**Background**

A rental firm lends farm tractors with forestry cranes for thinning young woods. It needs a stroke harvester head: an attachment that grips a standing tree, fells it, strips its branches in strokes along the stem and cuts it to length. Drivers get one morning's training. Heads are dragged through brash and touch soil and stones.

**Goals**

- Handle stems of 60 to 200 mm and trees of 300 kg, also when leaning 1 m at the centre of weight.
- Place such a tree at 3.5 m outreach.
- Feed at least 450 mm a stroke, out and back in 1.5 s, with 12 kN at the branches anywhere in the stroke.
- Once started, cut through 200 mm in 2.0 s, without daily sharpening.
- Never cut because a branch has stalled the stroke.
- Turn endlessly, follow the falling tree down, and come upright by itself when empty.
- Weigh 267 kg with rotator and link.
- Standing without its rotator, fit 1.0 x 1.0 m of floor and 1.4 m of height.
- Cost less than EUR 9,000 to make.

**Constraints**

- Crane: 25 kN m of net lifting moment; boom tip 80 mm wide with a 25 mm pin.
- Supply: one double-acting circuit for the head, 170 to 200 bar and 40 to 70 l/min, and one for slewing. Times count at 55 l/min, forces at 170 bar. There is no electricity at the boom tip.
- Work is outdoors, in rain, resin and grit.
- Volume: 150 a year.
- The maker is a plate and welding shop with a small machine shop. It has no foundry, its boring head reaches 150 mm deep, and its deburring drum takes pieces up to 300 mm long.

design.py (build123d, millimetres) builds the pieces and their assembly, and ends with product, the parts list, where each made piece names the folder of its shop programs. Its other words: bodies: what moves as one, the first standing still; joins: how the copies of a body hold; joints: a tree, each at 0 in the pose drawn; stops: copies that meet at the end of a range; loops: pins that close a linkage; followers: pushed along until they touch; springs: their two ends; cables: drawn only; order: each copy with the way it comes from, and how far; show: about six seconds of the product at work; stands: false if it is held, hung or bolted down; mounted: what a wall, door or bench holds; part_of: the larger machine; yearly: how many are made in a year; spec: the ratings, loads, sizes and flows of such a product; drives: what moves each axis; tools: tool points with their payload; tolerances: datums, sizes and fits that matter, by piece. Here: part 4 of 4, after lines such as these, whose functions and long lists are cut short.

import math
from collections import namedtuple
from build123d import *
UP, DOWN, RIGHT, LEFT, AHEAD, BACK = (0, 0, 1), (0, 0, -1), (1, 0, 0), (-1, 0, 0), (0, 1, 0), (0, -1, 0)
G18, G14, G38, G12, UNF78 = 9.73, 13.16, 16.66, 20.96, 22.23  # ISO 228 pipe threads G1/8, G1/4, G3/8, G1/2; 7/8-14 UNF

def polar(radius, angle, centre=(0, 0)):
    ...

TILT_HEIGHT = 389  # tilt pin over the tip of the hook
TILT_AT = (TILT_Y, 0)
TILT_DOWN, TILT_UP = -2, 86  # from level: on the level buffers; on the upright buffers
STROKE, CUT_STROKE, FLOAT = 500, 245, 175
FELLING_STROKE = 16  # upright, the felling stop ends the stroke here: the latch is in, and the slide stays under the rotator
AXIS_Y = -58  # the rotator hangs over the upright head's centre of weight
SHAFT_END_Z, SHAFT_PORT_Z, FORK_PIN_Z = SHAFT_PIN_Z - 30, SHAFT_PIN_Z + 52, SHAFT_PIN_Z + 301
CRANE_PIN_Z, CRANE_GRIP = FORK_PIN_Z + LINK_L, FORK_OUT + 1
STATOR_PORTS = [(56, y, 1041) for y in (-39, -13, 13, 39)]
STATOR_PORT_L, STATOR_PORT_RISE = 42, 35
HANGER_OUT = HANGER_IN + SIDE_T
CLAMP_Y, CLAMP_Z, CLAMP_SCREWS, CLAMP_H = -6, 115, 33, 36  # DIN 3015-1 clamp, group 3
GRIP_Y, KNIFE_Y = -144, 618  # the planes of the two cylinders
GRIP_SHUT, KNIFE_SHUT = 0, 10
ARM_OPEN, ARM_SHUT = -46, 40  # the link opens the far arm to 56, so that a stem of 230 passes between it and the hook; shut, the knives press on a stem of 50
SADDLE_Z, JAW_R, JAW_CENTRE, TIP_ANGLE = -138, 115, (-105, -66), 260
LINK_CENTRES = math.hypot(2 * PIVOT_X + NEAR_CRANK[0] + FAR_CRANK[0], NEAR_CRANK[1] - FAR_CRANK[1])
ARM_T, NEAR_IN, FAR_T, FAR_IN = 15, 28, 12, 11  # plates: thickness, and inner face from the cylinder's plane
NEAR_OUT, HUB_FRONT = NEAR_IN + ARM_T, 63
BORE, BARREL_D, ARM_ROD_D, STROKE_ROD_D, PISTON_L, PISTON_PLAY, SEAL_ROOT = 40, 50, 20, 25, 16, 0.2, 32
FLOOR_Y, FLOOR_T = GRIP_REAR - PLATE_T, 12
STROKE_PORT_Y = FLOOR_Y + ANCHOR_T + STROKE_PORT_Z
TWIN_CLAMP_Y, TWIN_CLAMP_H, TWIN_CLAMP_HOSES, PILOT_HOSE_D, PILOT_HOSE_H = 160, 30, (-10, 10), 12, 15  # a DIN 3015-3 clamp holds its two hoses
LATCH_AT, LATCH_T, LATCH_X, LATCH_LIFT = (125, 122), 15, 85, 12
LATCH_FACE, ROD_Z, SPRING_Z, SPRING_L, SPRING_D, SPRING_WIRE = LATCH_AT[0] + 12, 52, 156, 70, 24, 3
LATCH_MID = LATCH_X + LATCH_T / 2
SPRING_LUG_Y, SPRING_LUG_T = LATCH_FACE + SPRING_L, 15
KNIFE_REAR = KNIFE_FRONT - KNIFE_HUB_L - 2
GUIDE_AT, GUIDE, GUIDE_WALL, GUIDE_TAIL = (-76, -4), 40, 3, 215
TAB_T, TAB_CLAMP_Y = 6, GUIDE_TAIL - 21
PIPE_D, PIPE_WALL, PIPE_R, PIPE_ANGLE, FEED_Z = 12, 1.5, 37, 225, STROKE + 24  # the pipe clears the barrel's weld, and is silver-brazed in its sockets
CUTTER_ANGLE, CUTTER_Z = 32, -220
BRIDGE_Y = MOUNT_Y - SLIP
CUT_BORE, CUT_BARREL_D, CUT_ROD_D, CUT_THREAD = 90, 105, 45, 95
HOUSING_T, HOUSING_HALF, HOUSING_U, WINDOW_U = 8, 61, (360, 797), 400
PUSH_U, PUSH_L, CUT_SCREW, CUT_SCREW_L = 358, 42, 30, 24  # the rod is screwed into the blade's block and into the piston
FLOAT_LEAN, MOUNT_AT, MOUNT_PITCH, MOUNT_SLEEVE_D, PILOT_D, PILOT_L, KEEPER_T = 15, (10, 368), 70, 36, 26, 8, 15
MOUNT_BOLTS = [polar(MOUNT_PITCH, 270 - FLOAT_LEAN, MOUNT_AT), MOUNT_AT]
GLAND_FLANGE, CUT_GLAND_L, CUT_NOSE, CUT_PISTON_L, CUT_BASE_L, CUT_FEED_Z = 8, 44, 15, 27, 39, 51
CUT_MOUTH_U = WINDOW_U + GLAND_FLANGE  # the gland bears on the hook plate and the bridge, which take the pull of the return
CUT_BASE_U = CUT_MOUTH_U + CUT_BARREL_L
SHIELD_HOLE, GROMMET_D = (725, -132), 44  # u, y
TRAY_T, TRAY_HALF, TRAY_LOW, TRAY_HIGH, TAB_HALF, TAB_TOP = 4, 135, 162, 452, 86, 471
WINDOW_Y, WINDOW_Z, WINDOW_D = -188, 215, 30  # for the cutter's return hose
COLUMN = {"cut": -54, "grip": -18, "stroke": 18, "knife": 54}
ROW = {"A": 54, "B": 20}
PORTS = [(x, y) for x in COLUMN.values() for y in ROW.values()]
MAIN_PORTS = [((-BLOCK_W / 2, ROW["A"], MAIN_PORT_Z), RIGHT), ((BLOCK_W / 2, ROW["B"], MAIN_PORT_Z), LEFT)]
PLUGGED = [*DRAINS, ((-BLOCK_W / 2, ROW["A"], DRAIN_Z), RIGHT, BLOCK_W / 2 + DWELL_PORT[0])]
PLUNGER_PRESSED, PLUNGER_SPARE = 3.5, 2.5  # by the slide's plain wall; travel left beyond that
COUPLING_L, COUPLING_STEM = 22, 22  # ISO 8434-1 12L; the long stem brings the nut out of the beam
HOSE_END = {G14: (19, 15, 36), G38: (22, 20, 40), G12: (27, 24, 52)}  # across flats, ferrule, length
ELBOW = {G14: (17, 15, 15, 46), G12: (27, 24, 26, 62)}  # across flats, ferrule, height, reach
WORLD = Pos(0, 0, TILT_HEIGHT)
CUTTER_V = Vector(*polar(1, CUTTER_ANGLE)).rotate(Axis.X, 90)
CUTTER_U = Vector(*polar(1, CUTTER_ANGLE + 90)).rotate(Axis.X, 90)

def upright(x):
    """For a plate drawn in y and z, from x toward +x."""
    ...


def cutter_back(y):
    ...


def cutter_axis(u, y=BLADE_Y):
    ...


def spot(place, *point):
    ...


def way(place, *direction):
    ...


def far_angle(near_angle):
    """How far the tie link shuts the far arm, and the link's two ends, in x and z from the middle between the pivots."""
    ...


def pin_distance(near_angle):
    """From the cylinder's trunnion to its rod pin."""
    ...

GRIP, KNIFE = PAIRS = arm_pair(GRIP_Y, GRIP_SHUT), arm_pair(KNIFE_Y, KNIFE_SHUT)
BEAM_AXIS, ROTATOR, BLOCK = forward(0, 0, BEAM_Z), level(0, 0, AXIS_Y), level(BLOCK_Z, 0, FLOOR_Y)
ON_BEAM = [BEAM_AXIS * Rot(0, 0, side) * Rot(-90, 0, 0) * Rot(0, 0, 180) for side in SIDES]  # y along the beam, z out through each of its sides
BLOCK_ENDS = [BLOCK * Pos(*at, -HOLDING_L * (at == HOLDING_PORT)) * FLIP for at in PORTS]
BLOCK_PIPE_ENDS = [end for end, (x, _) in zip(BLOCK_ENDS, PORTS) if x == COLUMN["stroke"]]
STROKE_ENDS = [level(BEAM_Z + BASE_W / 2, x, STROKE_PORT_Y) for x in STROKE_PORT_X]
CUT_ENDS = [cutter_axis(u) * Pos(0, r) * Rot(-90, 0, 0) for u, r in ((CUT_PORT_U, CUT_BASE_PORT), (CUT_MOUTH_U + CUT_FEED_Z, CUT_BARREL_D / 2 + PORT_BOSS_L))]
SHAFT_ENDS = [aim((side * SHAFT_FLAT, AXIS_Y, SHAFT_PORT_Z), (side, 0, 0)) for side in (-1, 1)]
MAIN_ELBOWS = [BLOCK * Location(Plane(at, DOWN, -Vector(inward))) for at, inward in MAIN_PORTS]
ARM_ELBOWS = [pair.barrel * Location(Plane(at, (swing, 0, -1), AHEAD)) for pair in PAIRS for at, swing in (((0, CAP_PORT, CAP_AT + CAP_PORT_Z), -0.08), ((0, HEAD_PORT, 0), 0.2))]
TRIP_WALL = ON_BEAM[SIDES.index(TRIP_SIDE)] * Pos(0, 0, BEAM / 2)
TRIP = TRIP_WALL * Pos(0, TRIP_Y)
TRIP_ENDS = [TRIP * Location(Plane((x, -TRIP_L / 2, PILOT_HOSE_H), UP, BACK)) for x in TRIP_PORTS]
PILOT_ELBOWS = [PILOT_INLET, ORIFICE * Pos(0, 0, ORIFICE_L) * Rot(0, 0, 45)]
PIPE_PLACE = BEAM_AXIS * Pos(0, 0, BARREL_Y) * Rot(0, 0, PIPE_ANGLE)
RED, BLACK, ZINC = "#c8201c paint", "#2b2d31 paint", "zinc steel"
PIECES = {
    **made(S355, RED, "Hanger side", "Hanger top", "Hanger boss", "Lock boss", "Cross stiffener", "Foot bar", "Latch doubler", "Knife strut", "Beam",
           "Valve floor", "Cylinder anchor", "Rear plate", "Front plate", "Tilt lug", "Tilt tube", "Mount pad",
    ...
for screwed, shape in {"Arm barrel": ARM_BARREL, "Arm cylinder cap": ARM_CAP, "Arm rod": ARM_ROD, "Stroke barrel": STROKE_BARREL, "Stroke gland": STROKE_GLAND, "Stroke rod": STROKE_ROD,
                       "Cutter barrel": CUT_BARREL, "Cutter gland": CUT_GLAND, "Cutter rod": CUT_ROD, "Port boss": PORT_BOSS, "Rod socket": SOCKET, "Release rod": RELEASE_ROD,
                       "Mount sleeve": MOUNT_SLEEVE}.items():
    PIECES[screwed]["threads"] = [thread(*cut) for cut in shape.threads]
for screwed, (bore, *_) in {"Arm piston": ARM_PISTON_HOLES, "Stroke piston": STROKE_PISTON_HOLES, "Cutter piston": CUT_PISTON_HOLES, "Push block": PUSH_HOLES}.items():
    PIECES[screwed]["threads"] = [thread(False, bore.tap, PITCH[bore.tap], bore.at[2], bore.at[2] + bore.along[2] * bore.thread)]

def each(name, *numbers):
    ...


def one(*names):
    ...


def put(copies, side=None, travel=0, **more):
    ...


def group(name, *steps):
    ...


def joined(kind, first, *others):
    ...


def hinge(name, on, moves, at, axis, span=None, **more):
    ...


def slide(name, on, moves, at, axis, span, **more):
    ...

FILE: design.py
def arm_parts(n, name):
    """Bodies, joins, joints, loops and bench groups of the grippers (1) or the knives (2)."""
    pair, a, b = PAIRS[n - 1], 2 * n - 1, 2 * n
    near_hub, far_hub = each("Gripper hub" if n == 1 else "Knife hub", 1, 2)
    near_plates, far_plates = each("Outer claw" if n == 1 else "Trunnion lever", 1, 2), each("Inner claw" if n == 1 else "Rod lever", 1, 2)
    near_knife, far_knife = [[f"Knife rib-{k}", f"Knife heel-{k}", f"Knife blade-{k}", f"{side} knife gusset-1"] * (n == 2) for k, side in ((1, "Near"), (2, "Far"))]
    near_bushes, far_bushes = each("Pivot bush", 4 * n - 3, 4 * n - 2), each("Pivot bush", 4 * n - 1, 4 * n)
    head, barrel, cap, cap_ring, rod_seal, wiper, guard, guard_bolt, eye, rod, piston, piston_seal, crank, link, rod_pin, guide, set_screw = [
        f"{part}-{n}" for part in ("Arm cylinder head", "Arm barrel", "Arm cylinder cap", "Cap ring", "Arm rod seal", "Arm wiper", "Cylinder guard", "Guard bolt", "Rod eye", "Arm rod",
                                   "Arm piston", "Piston seal", "Link crank", "Tie link", "Rod pin", "Arm guide bush", "Cap set screw")]
    studs, clips, pin_clips, link_bushes, trunnions, keys, head_bushes, elbows = [
        each(part, a, b) for part in ("Link stud", "Circlip 25", "Circlip 16", "Link bush", "Trunnion", "Trunnion spring pin", "Trunnion bush", "Arm elbow")]
    near, far, out = f"near {name}", f"far {name}", Vector(way(pair.barrel, 0, 0, 1))
    bodies = {near: [near_hub, *near_plates, *near_knife, *near_bushes, studs[0], clips[0], *trunnions, *keys],
              far: [far_hub, *far_plates, *far_knife, *far_bushes, crank, studs[1], clips[1], rod_pin, *pin_clips],
              f"{name} link": [link, *link_bushes], f"{name} barrel": [head, barrel, cap, cap_ring, set_screw, guide, rod_seal, wiper, guard, guard_bolt, *head_bushes, *elbows], f"{name} rod": [eye, rod, piston, piston_seal]}
    joins = [*joined("weld", near_hub, *near_plates), *joined("weld", far_hub, *far_plates, crank), [near_plates[1], studs[0], "weld"], [crank, studs[1], "weld"],
             [head, barrel, "weld"], *joined("press", near_hub, *near_bushes), *joined("press", far_hub, *far_bushes), *joined("press", link, *link_bushes),
             *[[stud_copy, clip, "snap"] for stud_copy, clip in zip(studs, clips)], *joined("snap", rod_pin, *pin_clips),
             *joined("press", head, guide, *head_bushes), *[[plate, key, "press"] for plate, key in zip(near_plates, keys)]]
    for hub, plates, (rib, heel, blade, gusset) in ((near_hub, near_plates, near_knife), (far_hub, far_plates[:1], far_knife)) * (n == 2):
        joins += [*joined("weld", hub, rib, heel, gusset), *joined("weld", rib, heel, blade, gusset), [heel, blade, "weld"], *joined("weld", gusset, *plates)]
    carrier = "frame" if n == 1 else "slide"
    far_span = [far_angle(angle)[0] - far_angle(pair.shut)[0] for angle in (ARM_OPEN, ARM_SHUT)]
    joints = [hinge(name, carrier, near, spot(pair.near), AHEAD, [ARM_OPEN - pair.shut, ARM_SHUT - pair.shut]),
              hinge(f"{name} far arm", carrier, far, spot(pair.far), BACK, [math.floor(far_span[0]), math.ceil(far_span[1])]),
              hinge(f"{name} tie", near, f"{name} link", spot(pair.link, 0, 0, -NEAR_OUT - ARM_T / 2), AHEAD),
              hinge(f"{name} trunnion", near, f"{name} barrel", spot(pair.barrel), AHEAD),
              slide(f"{name} ram", f"{name} barrel", f"{name} rod", spot(pair.barrel), -out, [round(pin_distance(angle) - pin_distance(pair.shut) + spare, 1) for angle, spare in ((ARM_OPEN, -0.5), (ARM_SHUT, 0.5))])]
    loops = [{"between": [f"{name} link", far], "at": spot(pair.link, LINK_CENTRES, 0, -NEAR_OUT - ARM_T / 2), "axis": list(AHEAD)}, {"between": [f"{name} rod", far], "at": spot(pair.rod), "axis": list(AHEAD)}]

    def arm(title, place, hub, plates, knife, stud_copy, bushes):
        blades = [put(knife[0], BACK, 90), *[put(part, BACK, 140) for part in knife[1:3]]] if knife else []
        back = [put(knife[3], way(place, 1, 0, 0), 60)] if knife else []
        return group(title, put(hub), *blades, *[put(plate, AHEAD, 130) for plate in plates], *back, put(stud_copy, AHEAD, 40), put(bushes[0], BACK, 30), put(bushes[1], AHEAD, 30))

    bench = [arm(near, pair.near, near_hub, near_plates, near_knife, studs[0], near_bushes), arm(far, pair.far, far_hub, [*far_plates, crank], far_knife, studs[1], far_bushes),
             group(f"{name} link", put(link), put(link_bushes, AHEAD, 20)),
             group(f"{name} plunger", put(rod), put(piston, out, 30), put(piston_seal, out, 30)), group(f"{name} cap", put(cap), put(cap_ring, -out, 30)),
             group(f"{name} cylinder", put(head), put(barrel, out, 20), put(guide, out, 260), put(head_bushes[0], BACK, 20), put(head_bushes[1], AHEAD, 20),
                   put(rod_seal, -out, 30), put(wiper, -out, 20), put(f"@{name} plunger", out, 440), put(eye, -out, 30),
                   put(f"@{name} cap", out, 40), put(set_screw, way(pair.barrel, 1, 0, 0), 10), put(elbows, way(pair.barrel, 0, 1, 0), 20), put(guard, out, 120), put(guard_bolt, out, 20)),
             group(f"{name} pair", put(f"@{near}"), put(f"@{far}", LEFT, 200), put(f"@{name} link", AHEAD, 30), put(clips, AHEAD, 10), put(f"@{name} cylinder", UP, 80),
                   put(trunnions[0], BACK, 30), put(trunnions[1], AHEAD, 30), put(keys, way(pair.near, 1, 0, 0), 50), put(rod_pin, BACK, 60), put(pin_clips[0], AHEAD, 5), put(pin_clips[1], BACK, 5))]
    pins = each("Gripper pin" if n == 1 else "Knife pin", 1, 2)
    flags = each("Pin flag", a, b)
    joins += [[pin, flag_copy, "weld"] for pin, flag_copy in zip(pins, flags)]
    bench += [group(pin, put(pin), put(flag_copy, AHEAD, 20), put(f"Grease nipple-{k}", AHEAD, 10)) for pin, flag_copy, k in zip(pins, flags, (a, b))]
    bench += [put(f"@{name} pair", DOWN, 260), *[put(f"@{pin}", AHEAD, 250) for pin in pins], put(each("Bolt M10", a + 2, b + 2), AHEAD, 30)]
    return bodies, joins, joints, loops, bench, [*pins, *flags, *each("Grease nipple", a, b), *each("Bolt M10", a + 2, b + 2)]


(grip_bodies, grip_joins, grip_joints, grip_loops, grip_steps, grip_pins), (knife_bodies, knife_joins, knife_joints, knife_loops, knife_steps, knife_pins) = arm_parts(1, "gripper"), arm_parts(2, "knife")


def hose(d, finish, start, *between_and_end):
    """A hose from a (body, place, direction) through (body, x, y, z) points to another (body, place, direction)."""
    *between, end = between_and_end
    stations = [start, *[(body, [x, y, z + TILT_HEIGHT], *heading_to) for body, x, y, z, *heading_to in between], (*end[:2], [-c for c in end[2]])]
    points = [Vector(station[1]) for station in stations]
    ways = [Vector(s[2]) if len(s) > 2 else (points[k + 1] - points[k]).normalized() + (points[k] - points[k - 1]).normalized() for k, s in enumerate(stations)]
    return {"d": d, "finish": finish, "through": [[s[0], list(p), list(w.normalized())] for s, p, w in zip(stations, points, ways)]}


def straight_end(body, place, size=G38):
    return body, spot(place, 0, 0, HOSE_END[size][2]), way(place, 0, 0, 1)


def elbow_end(body, place, size=G14):
    return body, spot(place, ELBOW[size][3], 0, ELBOW[size][2]), way(place, 1, 0, 0)


def port(column, row):
    return straight_end("frame", BLOCK_ENDS[PORTS.index((COLUMN[column], ROW[row]))])


def stroke_pipe(n):
    ends = [("frame", spot(place, 0, 0, stem + COUPLING_L), way(place, 0, 0, 1)) for place, stem in ((BLOCK_PIPE_ENDS[n], 0), (STROKE_ENDS[n], COUPLING_STEM))]
    return hose(PIPE_D, ZINC, *ends)


def pilot_hose(n, *drop):
    clamped = [Vector(spot(TRIP_WALL, TWIN_CLAMP_HOSES[n], TWIN_CLAMP_Y + y, PILOT_HOSE_H)) - WORLD.position for y in (-20, 20)]
    return hose(PILOT_HOSE_D, "black rubber", elbow_end("frame", PILOT_ELBOWS[n]), *[("frame", *p) for p in drop], *[("frame", *p, AHEAD) for p in clamped], straight_end("frame", TRIP_ENDS[n], G14))


def main_hose(n, side):
    x, y = side * (HANGER_OUT + CLAMP_H / 2), FLOOR_Y + MAIN_PORTS[n][0][1]
    bow = [(182, -62, 853), (280, -66, 745), (298, -58, 585), (212, -20, 360)] if side > 0 else [(-200, -52, 865), (-320, -38, 775), (-340, -28, 595), (-235, -14, 360)]
    return hose(24, YELLOW, straight_end("hanger", SHAFT_ENDS[n], G12), *[("hanger", *p) for p in bow], ("hanger", x, CLAMP_Y, CLAMP_Z + 20, DOWN), ("hanger", x, CLAMP_Y, CLAMP_Z - 16, DOWN),
                ("frame", x, CLAMP_Y - 80, 19, BACK), ("frame", side * 120, CLAMP_Y - 160, 99, UP), ("frame", side * 112, (y - 184) / 2, 205), elbow_end("frame", MAIN_ELBOWS[n], G12))


def knife_hose(row, elbow, shift, *start):
    x, z = GUIDE_AT[0] + shift, GUIDE_AT[1]
    loop = [(-195 + shift, -88, -40), (-205 + shift, -64, -245), (-205 + shift, 26, -338), (-175 + shift, 100, -230)]  # slack for the whole stroke
    guided = [(x - 24 + shift / 4, 118, z - 48), (x, TAB_CLAMP_Y - 15, z + 2, AHEAD), (x, GUIDE_TAIL, z + 2, AHEAD), (x, KNIFE_REAR + 20, z, AHEAD), (x + 80, KNIFE_Y - 2 * shift, 14, RIGHT)]
    return hose(12, YELLOW, port("knife", row), *[("frame", *p) for p in (*start, *loop)], *[("slide", *p) for p in guided], *[("knife barrel", 110, KNIFE_Y - 20, 12, RIGHT)] * (row == "A"), elbow_end("knife barrel", elbow))


def crane_hose(n, finish, *points):
    place = ROTATOR * Pos(*STATOR_PORTS[n]) * Rot(0, 90 - STATOR_PORT_RISE, 0)
    y = AXIS_Y + STATOR_PORTS[n][1]
    top = ("crane", [points[-1][0], y, points[-1][1] + TILT_HEIGHT], [0.2, 0, -1])
    return hose(18, finish, ("rotator", spot(place, 0, 0, STATOR_PORT_L), way(place, 0, 0, 1)), *[("rotator", x, y, z) for x, z in points[:-1]], top)


YELLOW = "#e0b41e plastic"  # spiral wrap
U, V = list(CUTTER_U), list(CUTTER_V)
NU, NV = list(-CUTTER_U), list(-CUTTER_V)
SIDE_WAYS = [way(side, 0, 0, 1) for side in ON_BEAM]
SHIELD_AT = Vector(0, SHIELD_HOLE[1], CUTTER_Z) + CUTTER_U * SHIELD_HOLE[0] + CUTTER_V * (HOUSING_HALF + HOUSING_T / 2)

product = {
    "name": "Stroke harvester head with guillotine",
    "yearly": 150,
    "pieces": PIECES,
    "stands": False,
    "mounted": ["Crane pin-1"],
    "part_of": "forestry crane",
    "bodies": {
        "crane": one("Crane pin", "Pin nut"),
        "link": one("Swing link"),
        "rotator": [*one("Rotator body", "Damper pin"), "Pin nut-2"],
        "hanger": [*one("Rotator shaft", "Shaft pin", "Hanger top", "Cross plate", "Cross stiffener", "Hanger boss", "Lock boss", "Lock sector", "Shaft sleeve",
                        "Tilt pin", "Tilt spring pin", "Tilt nipple", "Felling stop", "Hanger eye"), "Pin nut-3",
                   *[copy for name in ("Main hose end", "Hanger side", "Buffer", "Lock nut", "Hose clamp", "Level pad", "Sleeve dowel") for copy in each(name, 1, 2)],
                   *[copy for name in ("Sleeve bolt", "Washer M12", "Clamp screw") for copy in each(name, 1, 2, 3, 4)]],
        "frame": [*one("Beam", "Valve floor", "Cylinder anchor", "Rear plate", "Front plate", "Tilt tube", "Mount pad", "Foot bar", "Latch doubler", "Latch stud", "Spring lug", "Latch spring",
                       "Back-pressure valve", "Reducing valve", "Spring guide bolt", "Valve block",
                       "Valve tray", "Valve cover", "Near cover side", "Far cover side", "Stroke base", "Washer M16", "Anchor bolt", "Stroke barrel", "Feed pipe", "Feed block", "Stroke gland", "Stroke rod seal",
                       "Stroke wiper", "Stroke guide bush", "Mount keeper", "Latch stop", "Lug brace", "Rub plate", "Rub strip", "Holding valve", "Tray grommet",
                       "Cut valve", "Dwell orifice", "Dwell accumulator", "Trip valve", "Twin hose clamp", "Twin clamp screw"), *each("Trip screw", 1, 2), *each("Pilot hose end", 1, 2), *each("Arm elbow", 5, 6),
                  "Cap ring-3", "Circlip 25-5", *each("Lock nut", 3, 4), *each("Grease nipple", 5, 6), *each("Drain plug", *range(1, len(PLUGGED) + 1)), *each("Pad shim", 1, 2, 3, 4), *grip_pins,
                  *[copy for name in ("Tilt lug", "Tilt bush", "Holder ear", "Holder spacer", "Holder bolt", "Pipe coupling", "Long pipe coupling", "Block screw",
                                      "Main elbow", "Tray bolt", "Bolt M10", "Foot bolt", "Mount sleeve", "Mount bolt",
                                      "Level ear", "Level buffer", "Pin boss", "Rub screw")
                    for copy in each(name, 1, 2)], *each("Mouth pad", 1, 2, 3, 4), *each("Pad screw", *range(1, 9)), *each("Sequence valve", 1, 2, 3, 4), *each("Hose end", *range(1, 7))],
        "latch": one("Latch"),
        "trip roller": one("Trip roller"),
        "slide": [*one("Slide tube", "Slide cap", "Carrier deck", "Carrier web", "Carrier rear", "Carrier front", "Fixed knife", "Hose guide", "Guide liner", "Clamp tab", "Rod socket", "Release rod", "Rod lock nut",
                       "Knife strut", "Stroke piston", "Stroke rod", "Rod bolt"), "Piston seal-3", "Hose clamp-3", *each("Clamp screw", 5, 6), *each("Carrier cheek", 1, 2), *each("Pin boss", 3, 4),
                  *each("Tail pad", 1, 2, 3, 4), *each("Pad shim", 5, 6, 7, 8), *each("Pad screw", *range(9, 17)), *each("Strut bolt", 1, 2), *knife_pins],
        **grip_bodies,
        **knife_bodies,
        "cutter": [*one("Hook plate", "Hook rim", "Spine", "Bridge", "Cutter barrel", "Cutter gland", "Cutter guide bush", "Cutter rod seal", "Cutter wiper", "Gland O-ring", "Gland back-up ring",
                        "Cutter base", "Port boss", "Housing", "Housing end", "Hose shield", "Grommet", "Base bolt"),
                   *[copy for name in ("Cross rib", "Blade rail", "Housing lug", "Washer M20", "Housing bolt M20") for copy in each(name, 1, 2)],
                   *each("Washer M12", 5, 6, 7, 8), *each("Housing bolt M12", 1, 2, 3, 4), *each("Hose end", 7, 8)],
        "blade": one("Blade", "Return dog", "Dog screw", "Push block", "Cutter rod", "Cutter piston", "Cutter piston seal"),
    },
    # All welds are MAG welds, made before the paint, in jigs with setting pins through the pivot holes; hubs and pin flags are welded on the side away from the frame plates.
    # The feed pipe and its block are silver-brazed after the stroke barrel is welded.
    "joins": [
        *joined("weld", "Hanger side-1", *one("Hanger top", "Cross plate", "Hanger boss")), *joined("weld", "Hanger side-2", *one("Hanger top", "Cross plate", "Lock boss")),
        *joined("weld", "Cross stiffener-1", "Cross plate-1", *each("Hanger side", 1, 2)), ["Latch doubler-1", "Latch stud-1", "weld"],
        ["Hanger boss-1", "Lock sector-1", "weld"], ["Latch stud-1", "Circlip 25-5", "snap"], ["Lock boss-1", "Tilt spring pin-1", "press"],
        ["Hanger top-1", "Felling stop-1", "weld"], *joined("press", "Hanger top-1", *each("Sleeve dowel", 1, 2)), ["Hanger side-1", "Level pad-1", "weld"], *joined("weld", "Hanger side-2", "Level pad-2", "Hanger eye-1"),
        ["Latch doubler-1", "Latch stop-1", "weld"], *joined("weld", "Lug brace-1", "Beam-1", *each("Tilt lug", 1, 2)), *joined("weld", "Rear plate-1", *each("Pin boss", 1, 2)),
        *joined("weld", "Mount keeper-1", *each("Mount sleeve", 1, 2)),
        *joined("weld", "Beam-1", *one("Valve floor", "Rear plate", "Front plate", "Foot bar", "Latch doubler", "Spring lug"), *each("Tilt lug", 1, 2), *each("Level ear", 1, 2), *each("Holder ear", 1, 2)),
        *joined("weld", "Valve floor-1", *one("Cylinder anchor", "Mount pad", "Rear plate")), *joined("weld", "Tilt tube-1", *each("Tilt lug", 1, 2)), *joined("weld", "Front plate-1", *each("Tilt lug", 1, 2)),
        *joined("press", "Tilt tube-1", *each("Tilt bush", 1, 2)), *joined("weld", "Valve cover-1", *one("Near cover side", "Far cover side")),
        ["Stroke base-1", "Stroke barrel-1", "weld"], ["Stroke base-1", "Feed pipe-1", "solder"], *joined("solder", "Feed block-1", *one("Stroke barrel", "Feed pipe")),
        ["Stroke gland-1", "Stroke guide bush-1", "press"], ["Cutter gland-1", "Cutter guide bush-1", "press"], ["Hose guide-1", "Clamp tab-1", "weld"],
        *joined("weld", "Slide cap-1", *one("Slide tube", "Carrier deck"), *each("Carrier cheek", 1, 2)), *joined("weld", "Carrier deck-1", *one("Carrier web", "Carrier rear", "Carrier front"), *each("Carrier cheek", 1, 2)),
        *joined("weld", "Carrier rear-1", *one("Carrier web", "Hose guide", "Rod socket"), *each("Carrier cheek", 1, 2), *each("Pin boss", 3, 4)),
        *joined("weld", "Carrier front-1", "Fixed knife-1", *each("Carrier cheek", 1, 2)),
        *grip_joins, *knife_joins,
        *joined("weld", "Hook plate-1", *one("Hook rim", "Spine"), *each("Cross rib", 1, 2), *each("Blade rail", 1, 2)), *joined("weld", "Bridge-1", *each("Blade rail", 1, 2)),
        ["Knife heel-1", "Near knife gusset-1", "weld"], ["Hose guide-1", "Guide liner-1", "press"], ["Blade-1", "Push block-1", "weld"],
        *joined("weld", "Cutter barrel-1", *one("Cutter base", "Port boss")), *joined("weld", "Housing-1", *one("Housing end", "Hose shield"), *each("Housing lug", 1, 2)),
    ],

    "joints": [
        hinge("sway", "crane", "link", spot(ROTATOR, 0, 0, CRANE_PIN_Z), AHEAD, [-25, 25], holds_by="load"),
        hinge("swing", "link", "rotator", spot(ROTATOR, 0, 0, FORK_PIN_Z), RIGHT, [-25, 25], holds_by="load"),
        hinge("rotate", "rotator", "hanger", spot(ROTATOR, 0, 0, 935), UP),
        hinge("tilt", "hanger", "frame", spot(WORLD, 0, *TILT_AT), RIGHT, [TILT_DOWN, TILT_UP], holds_by="load"),
        hinge("latch", "frame", "latch", spot(upright(LATCH_MID), *LATCH_AT), RIGHT, [0, LATCH_LIFT]),
        slide("stroke", "frame", "slide", spot(BEAM_AXIS), AHEAD, [0, STROKE]),
        slide("trip", "frame", "trip roller", spot(TRIP), RIGHT, [0, PLUNGER_PRESSED]),
        *grip_joints, *knife_joints,
        slide("float", "frame", "cutter", spot(cutter_back(BRIDGE_Y), *MOUNT_BOLTS[0]), way(cutter_back(BRIDGE_Y), *polar(1, 90 - FLOAT_LEAN)), [0, FLOAT], after={"cut": FLOAT + 20}, holds_by="load"),
        slide("cut", "cutter", "blade", spot(cutter_axis(PUSH_U)), NU, [0, CUT_STROKE]),
    ],
    "tolerances": {"together": [["Hanger top", "Shaft sleeve"]]},
    "loops": grip_loops + knife_loops,
    "stops": [
        {"joint": "tilt", "at": TILT_DOWN, "between": ["Level buffer-1", "Level pad-1"]}, {"joint": "tilt", "at": TILT_UP, "between": ["Beam-1", "Buffer-1"]},
        {"joint": "latch", "at": LATCH_LIFT, "between": ["Latch-1", "Latch stop-1"]},
        {"joint": "stroke", "at": 0, "between": ["Stroke piston-1", "Stroke base-1"]}, {"joint": "stroke", "at": STROKE, "between": ["Stroke piston-1", "Stroke gland-1"]},
        {"joint": "cut", "at": 0, "between": ["Cutter piston-1", "Cutter base-1"]}, {"joint": "cut", "at": CUT_STROKE, "between": ["Cutter piston-1", "Cutter gland-1"]},
        {"joint": "float", "at": 0, "between": ["Bridge-1", "Mount sleeve-2"]}, {"joint": "float", "at": FLOAT, "between": ["Bridge-1", "Mount sleeve-1"]},
    ],
    "followers": [{"joint": "latch", "between": ["Latch-1", "Release rod-1"], "toward": 1}, {"joint": "trip", "between": ["Trip roller-1", "Slide tube-1"], "toward": 1}],
    "springs": [{"copy": "Latch spring-1", "from": ["latch", spot(WORLD, LATCH_MID, LATCH_FACE, SPRING_Z)], "to": ["frame", spot(WORLD, LATCH_MID, SPRING_LUG_Y, SPRING_Z)]}],
    # Ratings at 170 bar and 55 l/min; peaks at 200 bar.
    "drives": [
        {"joint": "rotate", "by": ["Rotator body-1", "Rotator shaft-1"], "rated": 610, "peak": 720, "speed": 120},
        {"joint": "stroke", "by": ["Stroke barrel-1", "Stroke piston-1"], "rated": 21000, "peak": 25000, "speed": 730},
        {"joint": "gripper ram", "by": ["Arm barrel-1", "Arm piston-1"], "rated": 21000, "peak": 25000, "speed": 400},
        {"joint": "knife ram", "by": ["Arm barrel-2", "Arm piston-2"], "rated": 8800, "peak": 12500, "speed": 400},  # at the reducing valve's 70 bar, and at its relief
        {"joint": "cut", "by": ["Cutter barrel-1", "Cutter piston-1"], "rated": 108000, "peak": 127000, "speed": 144},
    ],
    "tools": [{"on": "Front plate-1", "at": spot(WORLD, 0, GRIP_Y, SADDLE_Z - 70), "payload_kg": 300}],
    # Supply: the crane's grapple valve, 170 to 200 bar, 40 to 70 l/min, through the rotator's shaft; its slew valve feeds the rotator. There are no electrics; centring the valves stops all drives.
    # Line A (-x): the grippers shut at the line's pressure and the knives at 70 bar; at 80 bar the slide goes out. No pressure in line A opens the cut valve by itself.
    # Cut: line A, dwell orifice, trip valve, dwell accumulator, the cut valve's pilot. The trip valve is open only at the end of the stroke and at the felling stop, so a stall between them cuts nothing.
    # There the operator holds the lever for 1.5 s until the accumulator has filled to 155 bar, and the blade cuts. If he reverses sooner, it empties into line A through the two checks, and he delimbs on.
    # Line B (+x): the blade returns; the grippers ease to 25 bar while the knives keep their 70; at 60 bar the slide comes in and draws the stem through;
    # at 150 bar grippers and knives open, the knives over the holding valve's 100 bar. Oil comes back through each valve's check.
    # The sequence and reducing valves' spring chambers drain to the other line, which the crane's valve opens to tank; so an open sequence valve passes the line's whole pressure.
    # The cut and back-pressure valves are vented to the air, and line B reaches neither.
    "cables": [
        main_hose(0, -1), main_hose(1, 1),
        stroke_pipe(0), stroke_pipe(1),
        pilot_hose(0, (-73, -62, 224), (-75, 34, 122)), pilot_hose(1, (-56, -40, 252), (-75, 42, 143)),
        hose(13, YELLOW, port("grip", "A"), ("frame", -36, -155, 216), ("frame", -69, -160, 159), ("frame", -83, -159, 70), ("frame", -20, -163, 14, RIGHT),
             ("gripper barrel", 110, GRIP_Y - 20, 10, RIGHT), elbow_end("gripper barrel", ARM_ELBOWS[0])),
        hose(13, "black rubber", port("grip", "B"), ("frame", -36, -184, 213), ("frame", -70, -180, 159), ("frame", -96, -165, 63), ("frame", -29, -132, 10, RIGHT), elbow_end("gripper barrel", ARM_ELBOWS[1])),
        knife_hose("A", ARM_ELBOWS[2], 6.2, (42, -127, 184), (-9, -87, 174), (-112, -80, 178), (-179, -83, 134)),
        knife_hose("B", ARM_ELBOWS[3], -6.2, (68, -163, 209), (48, -107, 184), (-20, -83, 188), (-116, -86, 189), (-192, -89, 137)),
        # the cutter's hoses hang in loops that give the float its slack
        hose(20, YELLOW, port("cut", "A"), ("frame", -69, -144, 220), ("frame", -86, -140, 110), ("frame", -155, -140, 72), ("cutter", -225, -138, 113), ("cutter", -219, -135, 260),
             ("cutter", -228, -136, 350), ("cutter", -276, -132, 409), ("cutter", *SHIELD_AT, LEFT), straight_end("cutter", CUT_ENDS[0])),
        hose(15, "black rubber", port("cut", "B"), ("frame", -82, -190, 229), ("frame", -TRAY_HALF - 1.5 * TRAY_T, WINDOW_Y, WINDOW_Z, LEFT), ("frame", -183, -173, 227), ("frame", -216, -74, 271),
             ("cutter", -253, -31, 229), ("cutter", -272, -59, 171), ("cutter", -252, -144, 159), straight_end("cutter", CUT_ENDS[1])),
        crane_hose(0, YELLOW, (118, 1120), (75, 1285)), crane_hose(3, YELLOW, (118, 1120), (75, 1285)),
        crane_hose(1, "black rubber", (175, 1135), (130, 1285)), crane_hose(2, "black rubber", (175, 1135), (130, 1285)),
    ],
    # Screws, pistons, rod eyes, caps and glands go in with thread locker. Hoses and pipes are fitted last, under the lifted cover.
    "order": [
        put("Valve floor-1"), put("Cylinder anchor-1", AHEAD, 30), put("Mount pad-1", BACK, 30), put("Beam-1", AHEAD, 30), put("Rear plate-1", DOWN, 80), put(each("Pin boss", 1, 2), BACK, 20), put("Front plate-1", DOWN, 150),
        group("tilt bearing", put("Tilt tube-1"), put("Tilt lug-1", RIGHT, 50), put("Tilt lug-2", LEFT, 50)),
        put("@tilt bearing", DOWN, 60), put("Lug brace-1", DOWN, 30), put("Level ear-1", RIGHT, 30), put("Level ear-2", LEFT, 30),
        put([*each("Holder ear", 1, 2), "Foot bar-1"], UP, 30), put(one("Latch doubler", "Spring lug"), RIGHT, 30), put(one("Latch stud", "Latch stop"), RIGHT, 30),
        put("Rub plate-1", RIGHT, 20), put("Rub strip-1", RIGHT, 20), put(each("Rub screw", 1, 2), RIGHT, 30), put(each("Level buffer", 1, 2), AHEAD, 40), put("Grease nipple-5", UP, 10), put("Grease nipple-6", DOWN, 10),
        put("Tilt bush-1", RIGHT, 40), put("Tilt bush-2", LEFT, 40), put(each("Holder spacer", 1, 2), UP, 40), put(each("Holder bolt", 1, 2), RIGHT, 110), put(each("Lock nut", 3, 4), LEFT, 20),
        group("stroke plunger", put("Stroke rod-1"), put("Stroke piston-1", BACK, 30), put("Piston seal-3", BACK, 20)),
        group("stroke gland", put("Stroke gland-1"), put("Stroke guide bush-1", BACK, 60), put("Stroke rod seal-1", BACK, 60), put("Stroke wiper-1", AHEAD, 20), put("Cap ring-3", BACK, 30)),
        group("stroke cylinder", put("Stroke base-1"), put("Stroke barrel-1", AHEAD, 20), put("Feed pipe-1", AHEAD, 20), put("Feed block-1", AHEAD, 80), put("@stroke plunger", AHEAD, 600),
              put("@stroke gland", AHEAD, 250)),
        put("@stroke cylinder", AHEAD, 820), put("Washer M16-1", BACK, 20), put("Anchor bolt-1", BACK, 45), put(each("Long pipe coupling", 1, 2), UP, 50),
        *grip_steps,
        group("blade", put("Blade-1"), put("Push block-1", U, 50)), group("keeper", put("Mount keeper-1"), put(each("Mount sleeve", 1, 2), AHEAD, 20)),
        group("cutter plunger", put("Cutter rod-1"), put("Cutter piston-1", U, 60), put("Cutter piston seal-1", U, 30)),
        group("cutter gland", put("Cutter gland-1"), put("Cutter guide bush-1", U, 30), put("Cutter rod seal-1", U, 50), put("Cutter wiper-1", NU, 20),
              put("Gland back-up ring-1", U, 20), put("Gland O-ring-1", U, 20)),
        group("cutter cylinder", put("Cutter barrel-1"), put("Cutter base-1", U, 20), put("Port boss-1", AHEAD, 20), put("@cutter plunger", NU, 360), put("@cutter gland", NU, 100), put(each("Hose end", 7, 8), AHEAD, 20)),
        group("housing", put("Housing-1"), put("Housing end-1", U, 30), put("Housing lug-1", V, 20), put("Housing lug-2", NV, 20), put("Hose shield-1", V, 20), put("Grommet-1", V, 20),
              put("@cutter cylinder", AHEAD, 130), put("Base bolt-1", BACK, 30),
              put("@blade", NU, 150)),
        group("guillotine", put("Hook plate-1"), put("Hook rim-1", BACK, 60), put("Spine-1", BACK, 20), put(each("Cross rib", 1, 2), BACK, 30), put(each("Blade rail", 1, 2), AHEAD, 20), put("Bridge-1", AHEAD, 20),
              put("@keeper", path=[[0, -30, 0], [150 * c for c in U]]), put("@housing", U, 430), put("Return dog-1", AHEAD, 70), put("Dog screw-1", AHEAD, 70),
              put([*each("Washer M20", 1, 2), *each("Washer M12", 5, 6, 7, 8)], BACK, 20), put([*each("Housing bolt M20", 1, 2), *each("Housing bolt M12", 1, 2, 3, 4)], BACK, 40)),
        put("@guillotine", BACK, 200), put(each("Mount bolt", 1, 2), AHEAD, 80),
        group("valves", put("Valve block-1"), *[put(f"Drain plug-{k + 1}", [-c for c in inward], 15) for k, (_, inward, _) in enumerate(PLUGGED)], put("Holding valve-1", DOWN, 20),
              put([*each("Sequence valve", 1, 2, 3, 4), *one("Cut valve", "Back-pressure valve", "Reducing valve")], UP, 60), put([*each("Hose end", *range(1, 7)), *each("Pipe coupling", 1, 2)], DOWN, 20),
              put("Main elbow-1", LEFT, 20), put("Main elbow-2", RIGHT, 20)),
        put("@valves", UP, 220), put(each("Block screw", 1, 2), AHEAD, 100), put("Valve tray-1", UP, 330), put(each("Tray bolt", 1, 2), BACK, 20), put("Tray grommet-1", LEFT, 15),
        put("Dwell orifice-1", AHEAD, 20), put(each("Arm elbow", 5, 6), AHEAD, 20), put("Dwell accumulator-1", AHEAD, 20),
        group("hanger", put("Hanger side-1"), put("Hanger boss-1", RIGHT, 60), put("Lock sector-1", LEFT, 40), put("Hanger top-1", LEFT, 20), put("Cross plate-1", LEFT, 20),
              put("Cross stiffener-1", AHEAD, 20), put("Hanger side-2", LEFT, 20),
              put("Lock boss-1", LEFT, 60), put("Felling stop-1", DOWN, 20), put(each("Level pad", 1, 2), BACK, 20), put("Hanger eye-1", AHEAD, 20), put(each("Sleeve dowel", 1, 2), UP, 20),
              put("Shaft sleeve-1", UP, 20), put(each("Washer M12", 1, 2, 3, 4), DOWN, 30), put(each("Sleeve bolt", 1, 2, 3, 4), DOWN, 65), put(each("Buffer", 1, 2), AHEAD, 30), put(each("Lock nut", 1, 2), BACK, 20),
              put("Hose clamp-1", RIGHT, 20), put("Hose clamp-2", LEFT, 20), put(each("Clamp screw", 1, 2), RIGHT, 60), put(each("Clamp screw", 3, 4), LEFT, 60)),
        put("@hanger", path=[[0, 30, 55], [0, 0, 500]]), put("Tilt pin-1", RIGHT, 260), put("Tilt spring pin-1", DOWN, 70), put("Tilt nipple-1", RIGHT, 10),
        group("cover", put("Valve cover-1"), put("Near cover side-1", RIGHT, 20), put("Far cover side-1", LEFT, 20)),
        put("@cover", path=[[0, 0, 35], [0, 850, 0]]), put(each("Bolt M10", 1, 2), BACK, 30), put(each("Foot bolt", 1, 2), UP, 20),
        put("Latch-1", RIGHT, 60), put("Circlip 25-5", RIGHT, 10), put("Latch spring-1", RIGHT, 40), put("Spring guide bolt-1", AHEAD, 70),
        group("slide", put("Slide tube-1"), put("Slide cap-1", AHEAD, 20), put("Carrier deck-1", DOWN, 20), put("Carrier cheek-1", RIGHT, 20), put("Carrier cheek-2", LEFT, 20), put("Carrier web-1", DOWN, 20),
              put("Carrier rear-1", DOWN, 80), put("Carrier front-1", AHEAD, 20), put("Fixed knife-1", AHEAD, 20), put(one("Hose guide", "Rod socket"), BACK, 20),
              put(each("Pin boss", 3, 4), BACK, 20), put("Clamp tab-1", UP, 20), put("Guide liner-1", BACK, 290), put("Hose clamp-3", DOWN, 20), put(each("Clamp screw", 5, 6), DOWN, 60),
              put("Release rod-1", BACK, 40), put("Rod lock nut-1", BACK, 310),
              *[put(copies, side, 20) for k, side in enumerate(SIDE_WAYS) for copies in (f"Pad shim-{k + 5}", f"Tail pad-{k + 1}", each("Pad screw", 2 * k + 9, 2 * k + 10))],
              *[put(f"{part}-{k + 1}", path=[[0, -260, 0], [60 * c for c in side]]) for k, side in enumerate(SIDE_WAYS) for part in ("Mouth pad", "Pad shim")]),
        # A band holds the mouth pads and their shims on the slide until they have entered the beam; their lips then stop them under the screw holes.
        put("@slide", AHEAD, 800), *[put(each("Pad screw", 2 * k + 1, 2 * k + 2), side, 50) for k, side in enumerate(SIDE_WAYS)],
        # The trip valve goes on when the tail pads have passed its hole, and comes off before the slide is drawn.
        group("trip valve", put(one("Trip valve", "Trip roller")), put(each("Pilot hose end", 1, 2), BACK, 20)),
        put("@trip valve", LEFT, 30), put(each("Trip screw", 1, 2), LEFT, 60), put("Twin hose clamp-1", LEFT, 20), put("Twin clamp screw-1", LEFT, 50),
        put("Rod bolt-1", AHEAD, 100), *knife_steps, put("Knife strut-1", path=[[0, 0, -110], [0, 260, 0]]), put(each("Strut bolt", 1, 2), LEFT, 140),
        group("rotator", put(one("Rotator body", "Rotator shaft")), put("Main hose end-1", LEFT, 20), put("Main hose end-2", RIGHT, 20)),
        put("@rotator", UP, 80), put("Shaft pin-1", LEFT, 130), put("Pin nut-3", RIGHT, 30),
        put("Swing link-1", UP, 90), put("Damper pin-1", LEFT, 170), put("Pin nut-2", RIGHT, 30), put("Crane pin-1", BACK, 120), put("Pin nut-1", AHEAD, 30),
    ],
    "show": [
        {"move": {"tilt": TILT_UP, "gripper": ARM_OPEN, "knife": ARM_OPEN - KNIFE_SHUT, "rotate": 30}, "seconds": 1.0},
        {"move": {"gripper": 0, "knife": 0}, "seconds": 0.4},
        {"move": {"stroke": FELLING_STROKE}, "seconds": 0.2},
        {"move": {"cut": CUT_STROKE, "float": 87}, "seconds": 0.7},
        {"move": {"cut": 0, "float": 0, "stroke": 0}, "seconds": 0.5},
        {"move": {"tilt": 0, "rotate": 0}, "seconds": 0.8},
        {"move": {"stroke": STROKE, "knife": -3}, "seconds": 0.6},
        {"move": {"stroke": 0, "knife": 0, "gripper": -5}, "seconds": 0.4},
        {"move": {"stroke": STROKE, "knife": -3, "gripper": 0}, "seconds": 0.6},
        {"move": {"cut": CUT_STROKE, "float": 87}, "seconds": 0.7},
        {"move": {"cut": 0, "float": 0, "stroke": 0, "knife": 0}, "seconds": 0.5},
    ],
    "spec": {
        "grams": 267000,
        "loads": [{"in": barrel, "bar": 200} for barrel in one("Arm barrel", "Stroke barrel", "Cutter barrel")],
        "flows": [
            {"of": "oil", "bar": 200, "in": spot(STROKE_ENDS[0], 0, 0, 10), "out": spot(BEAM_AXIS, 0, 0, STROKE_PORT_Y - 1), "bore": 6},
            {"of": "oil", "bar": 200, "in": spot(STROKE_ENDS[1], 0, 0, 10), "out": spot(PIPE_PLACE, BORE / 2 - 3, 0, FEED_Z), "bore": 6},
            {"of": "oil", "bar": 200, "in": spot(CUT_ENDS[0], 0, 0, 10), "out": spot(cutter_axis(CUT_BASE_U), 0, 32, -2), "bore": 6},
            {"of": "oil", "bar": 200, "in": spot(CUT_ENDS[1], 0, 0, 10), "out": spot(cutter_axis(CUT_MOUTH_U), 0, CUT_BORE / 2 - 8, CUT_FEED_Z), "bore": 6},
        ],
    },
}
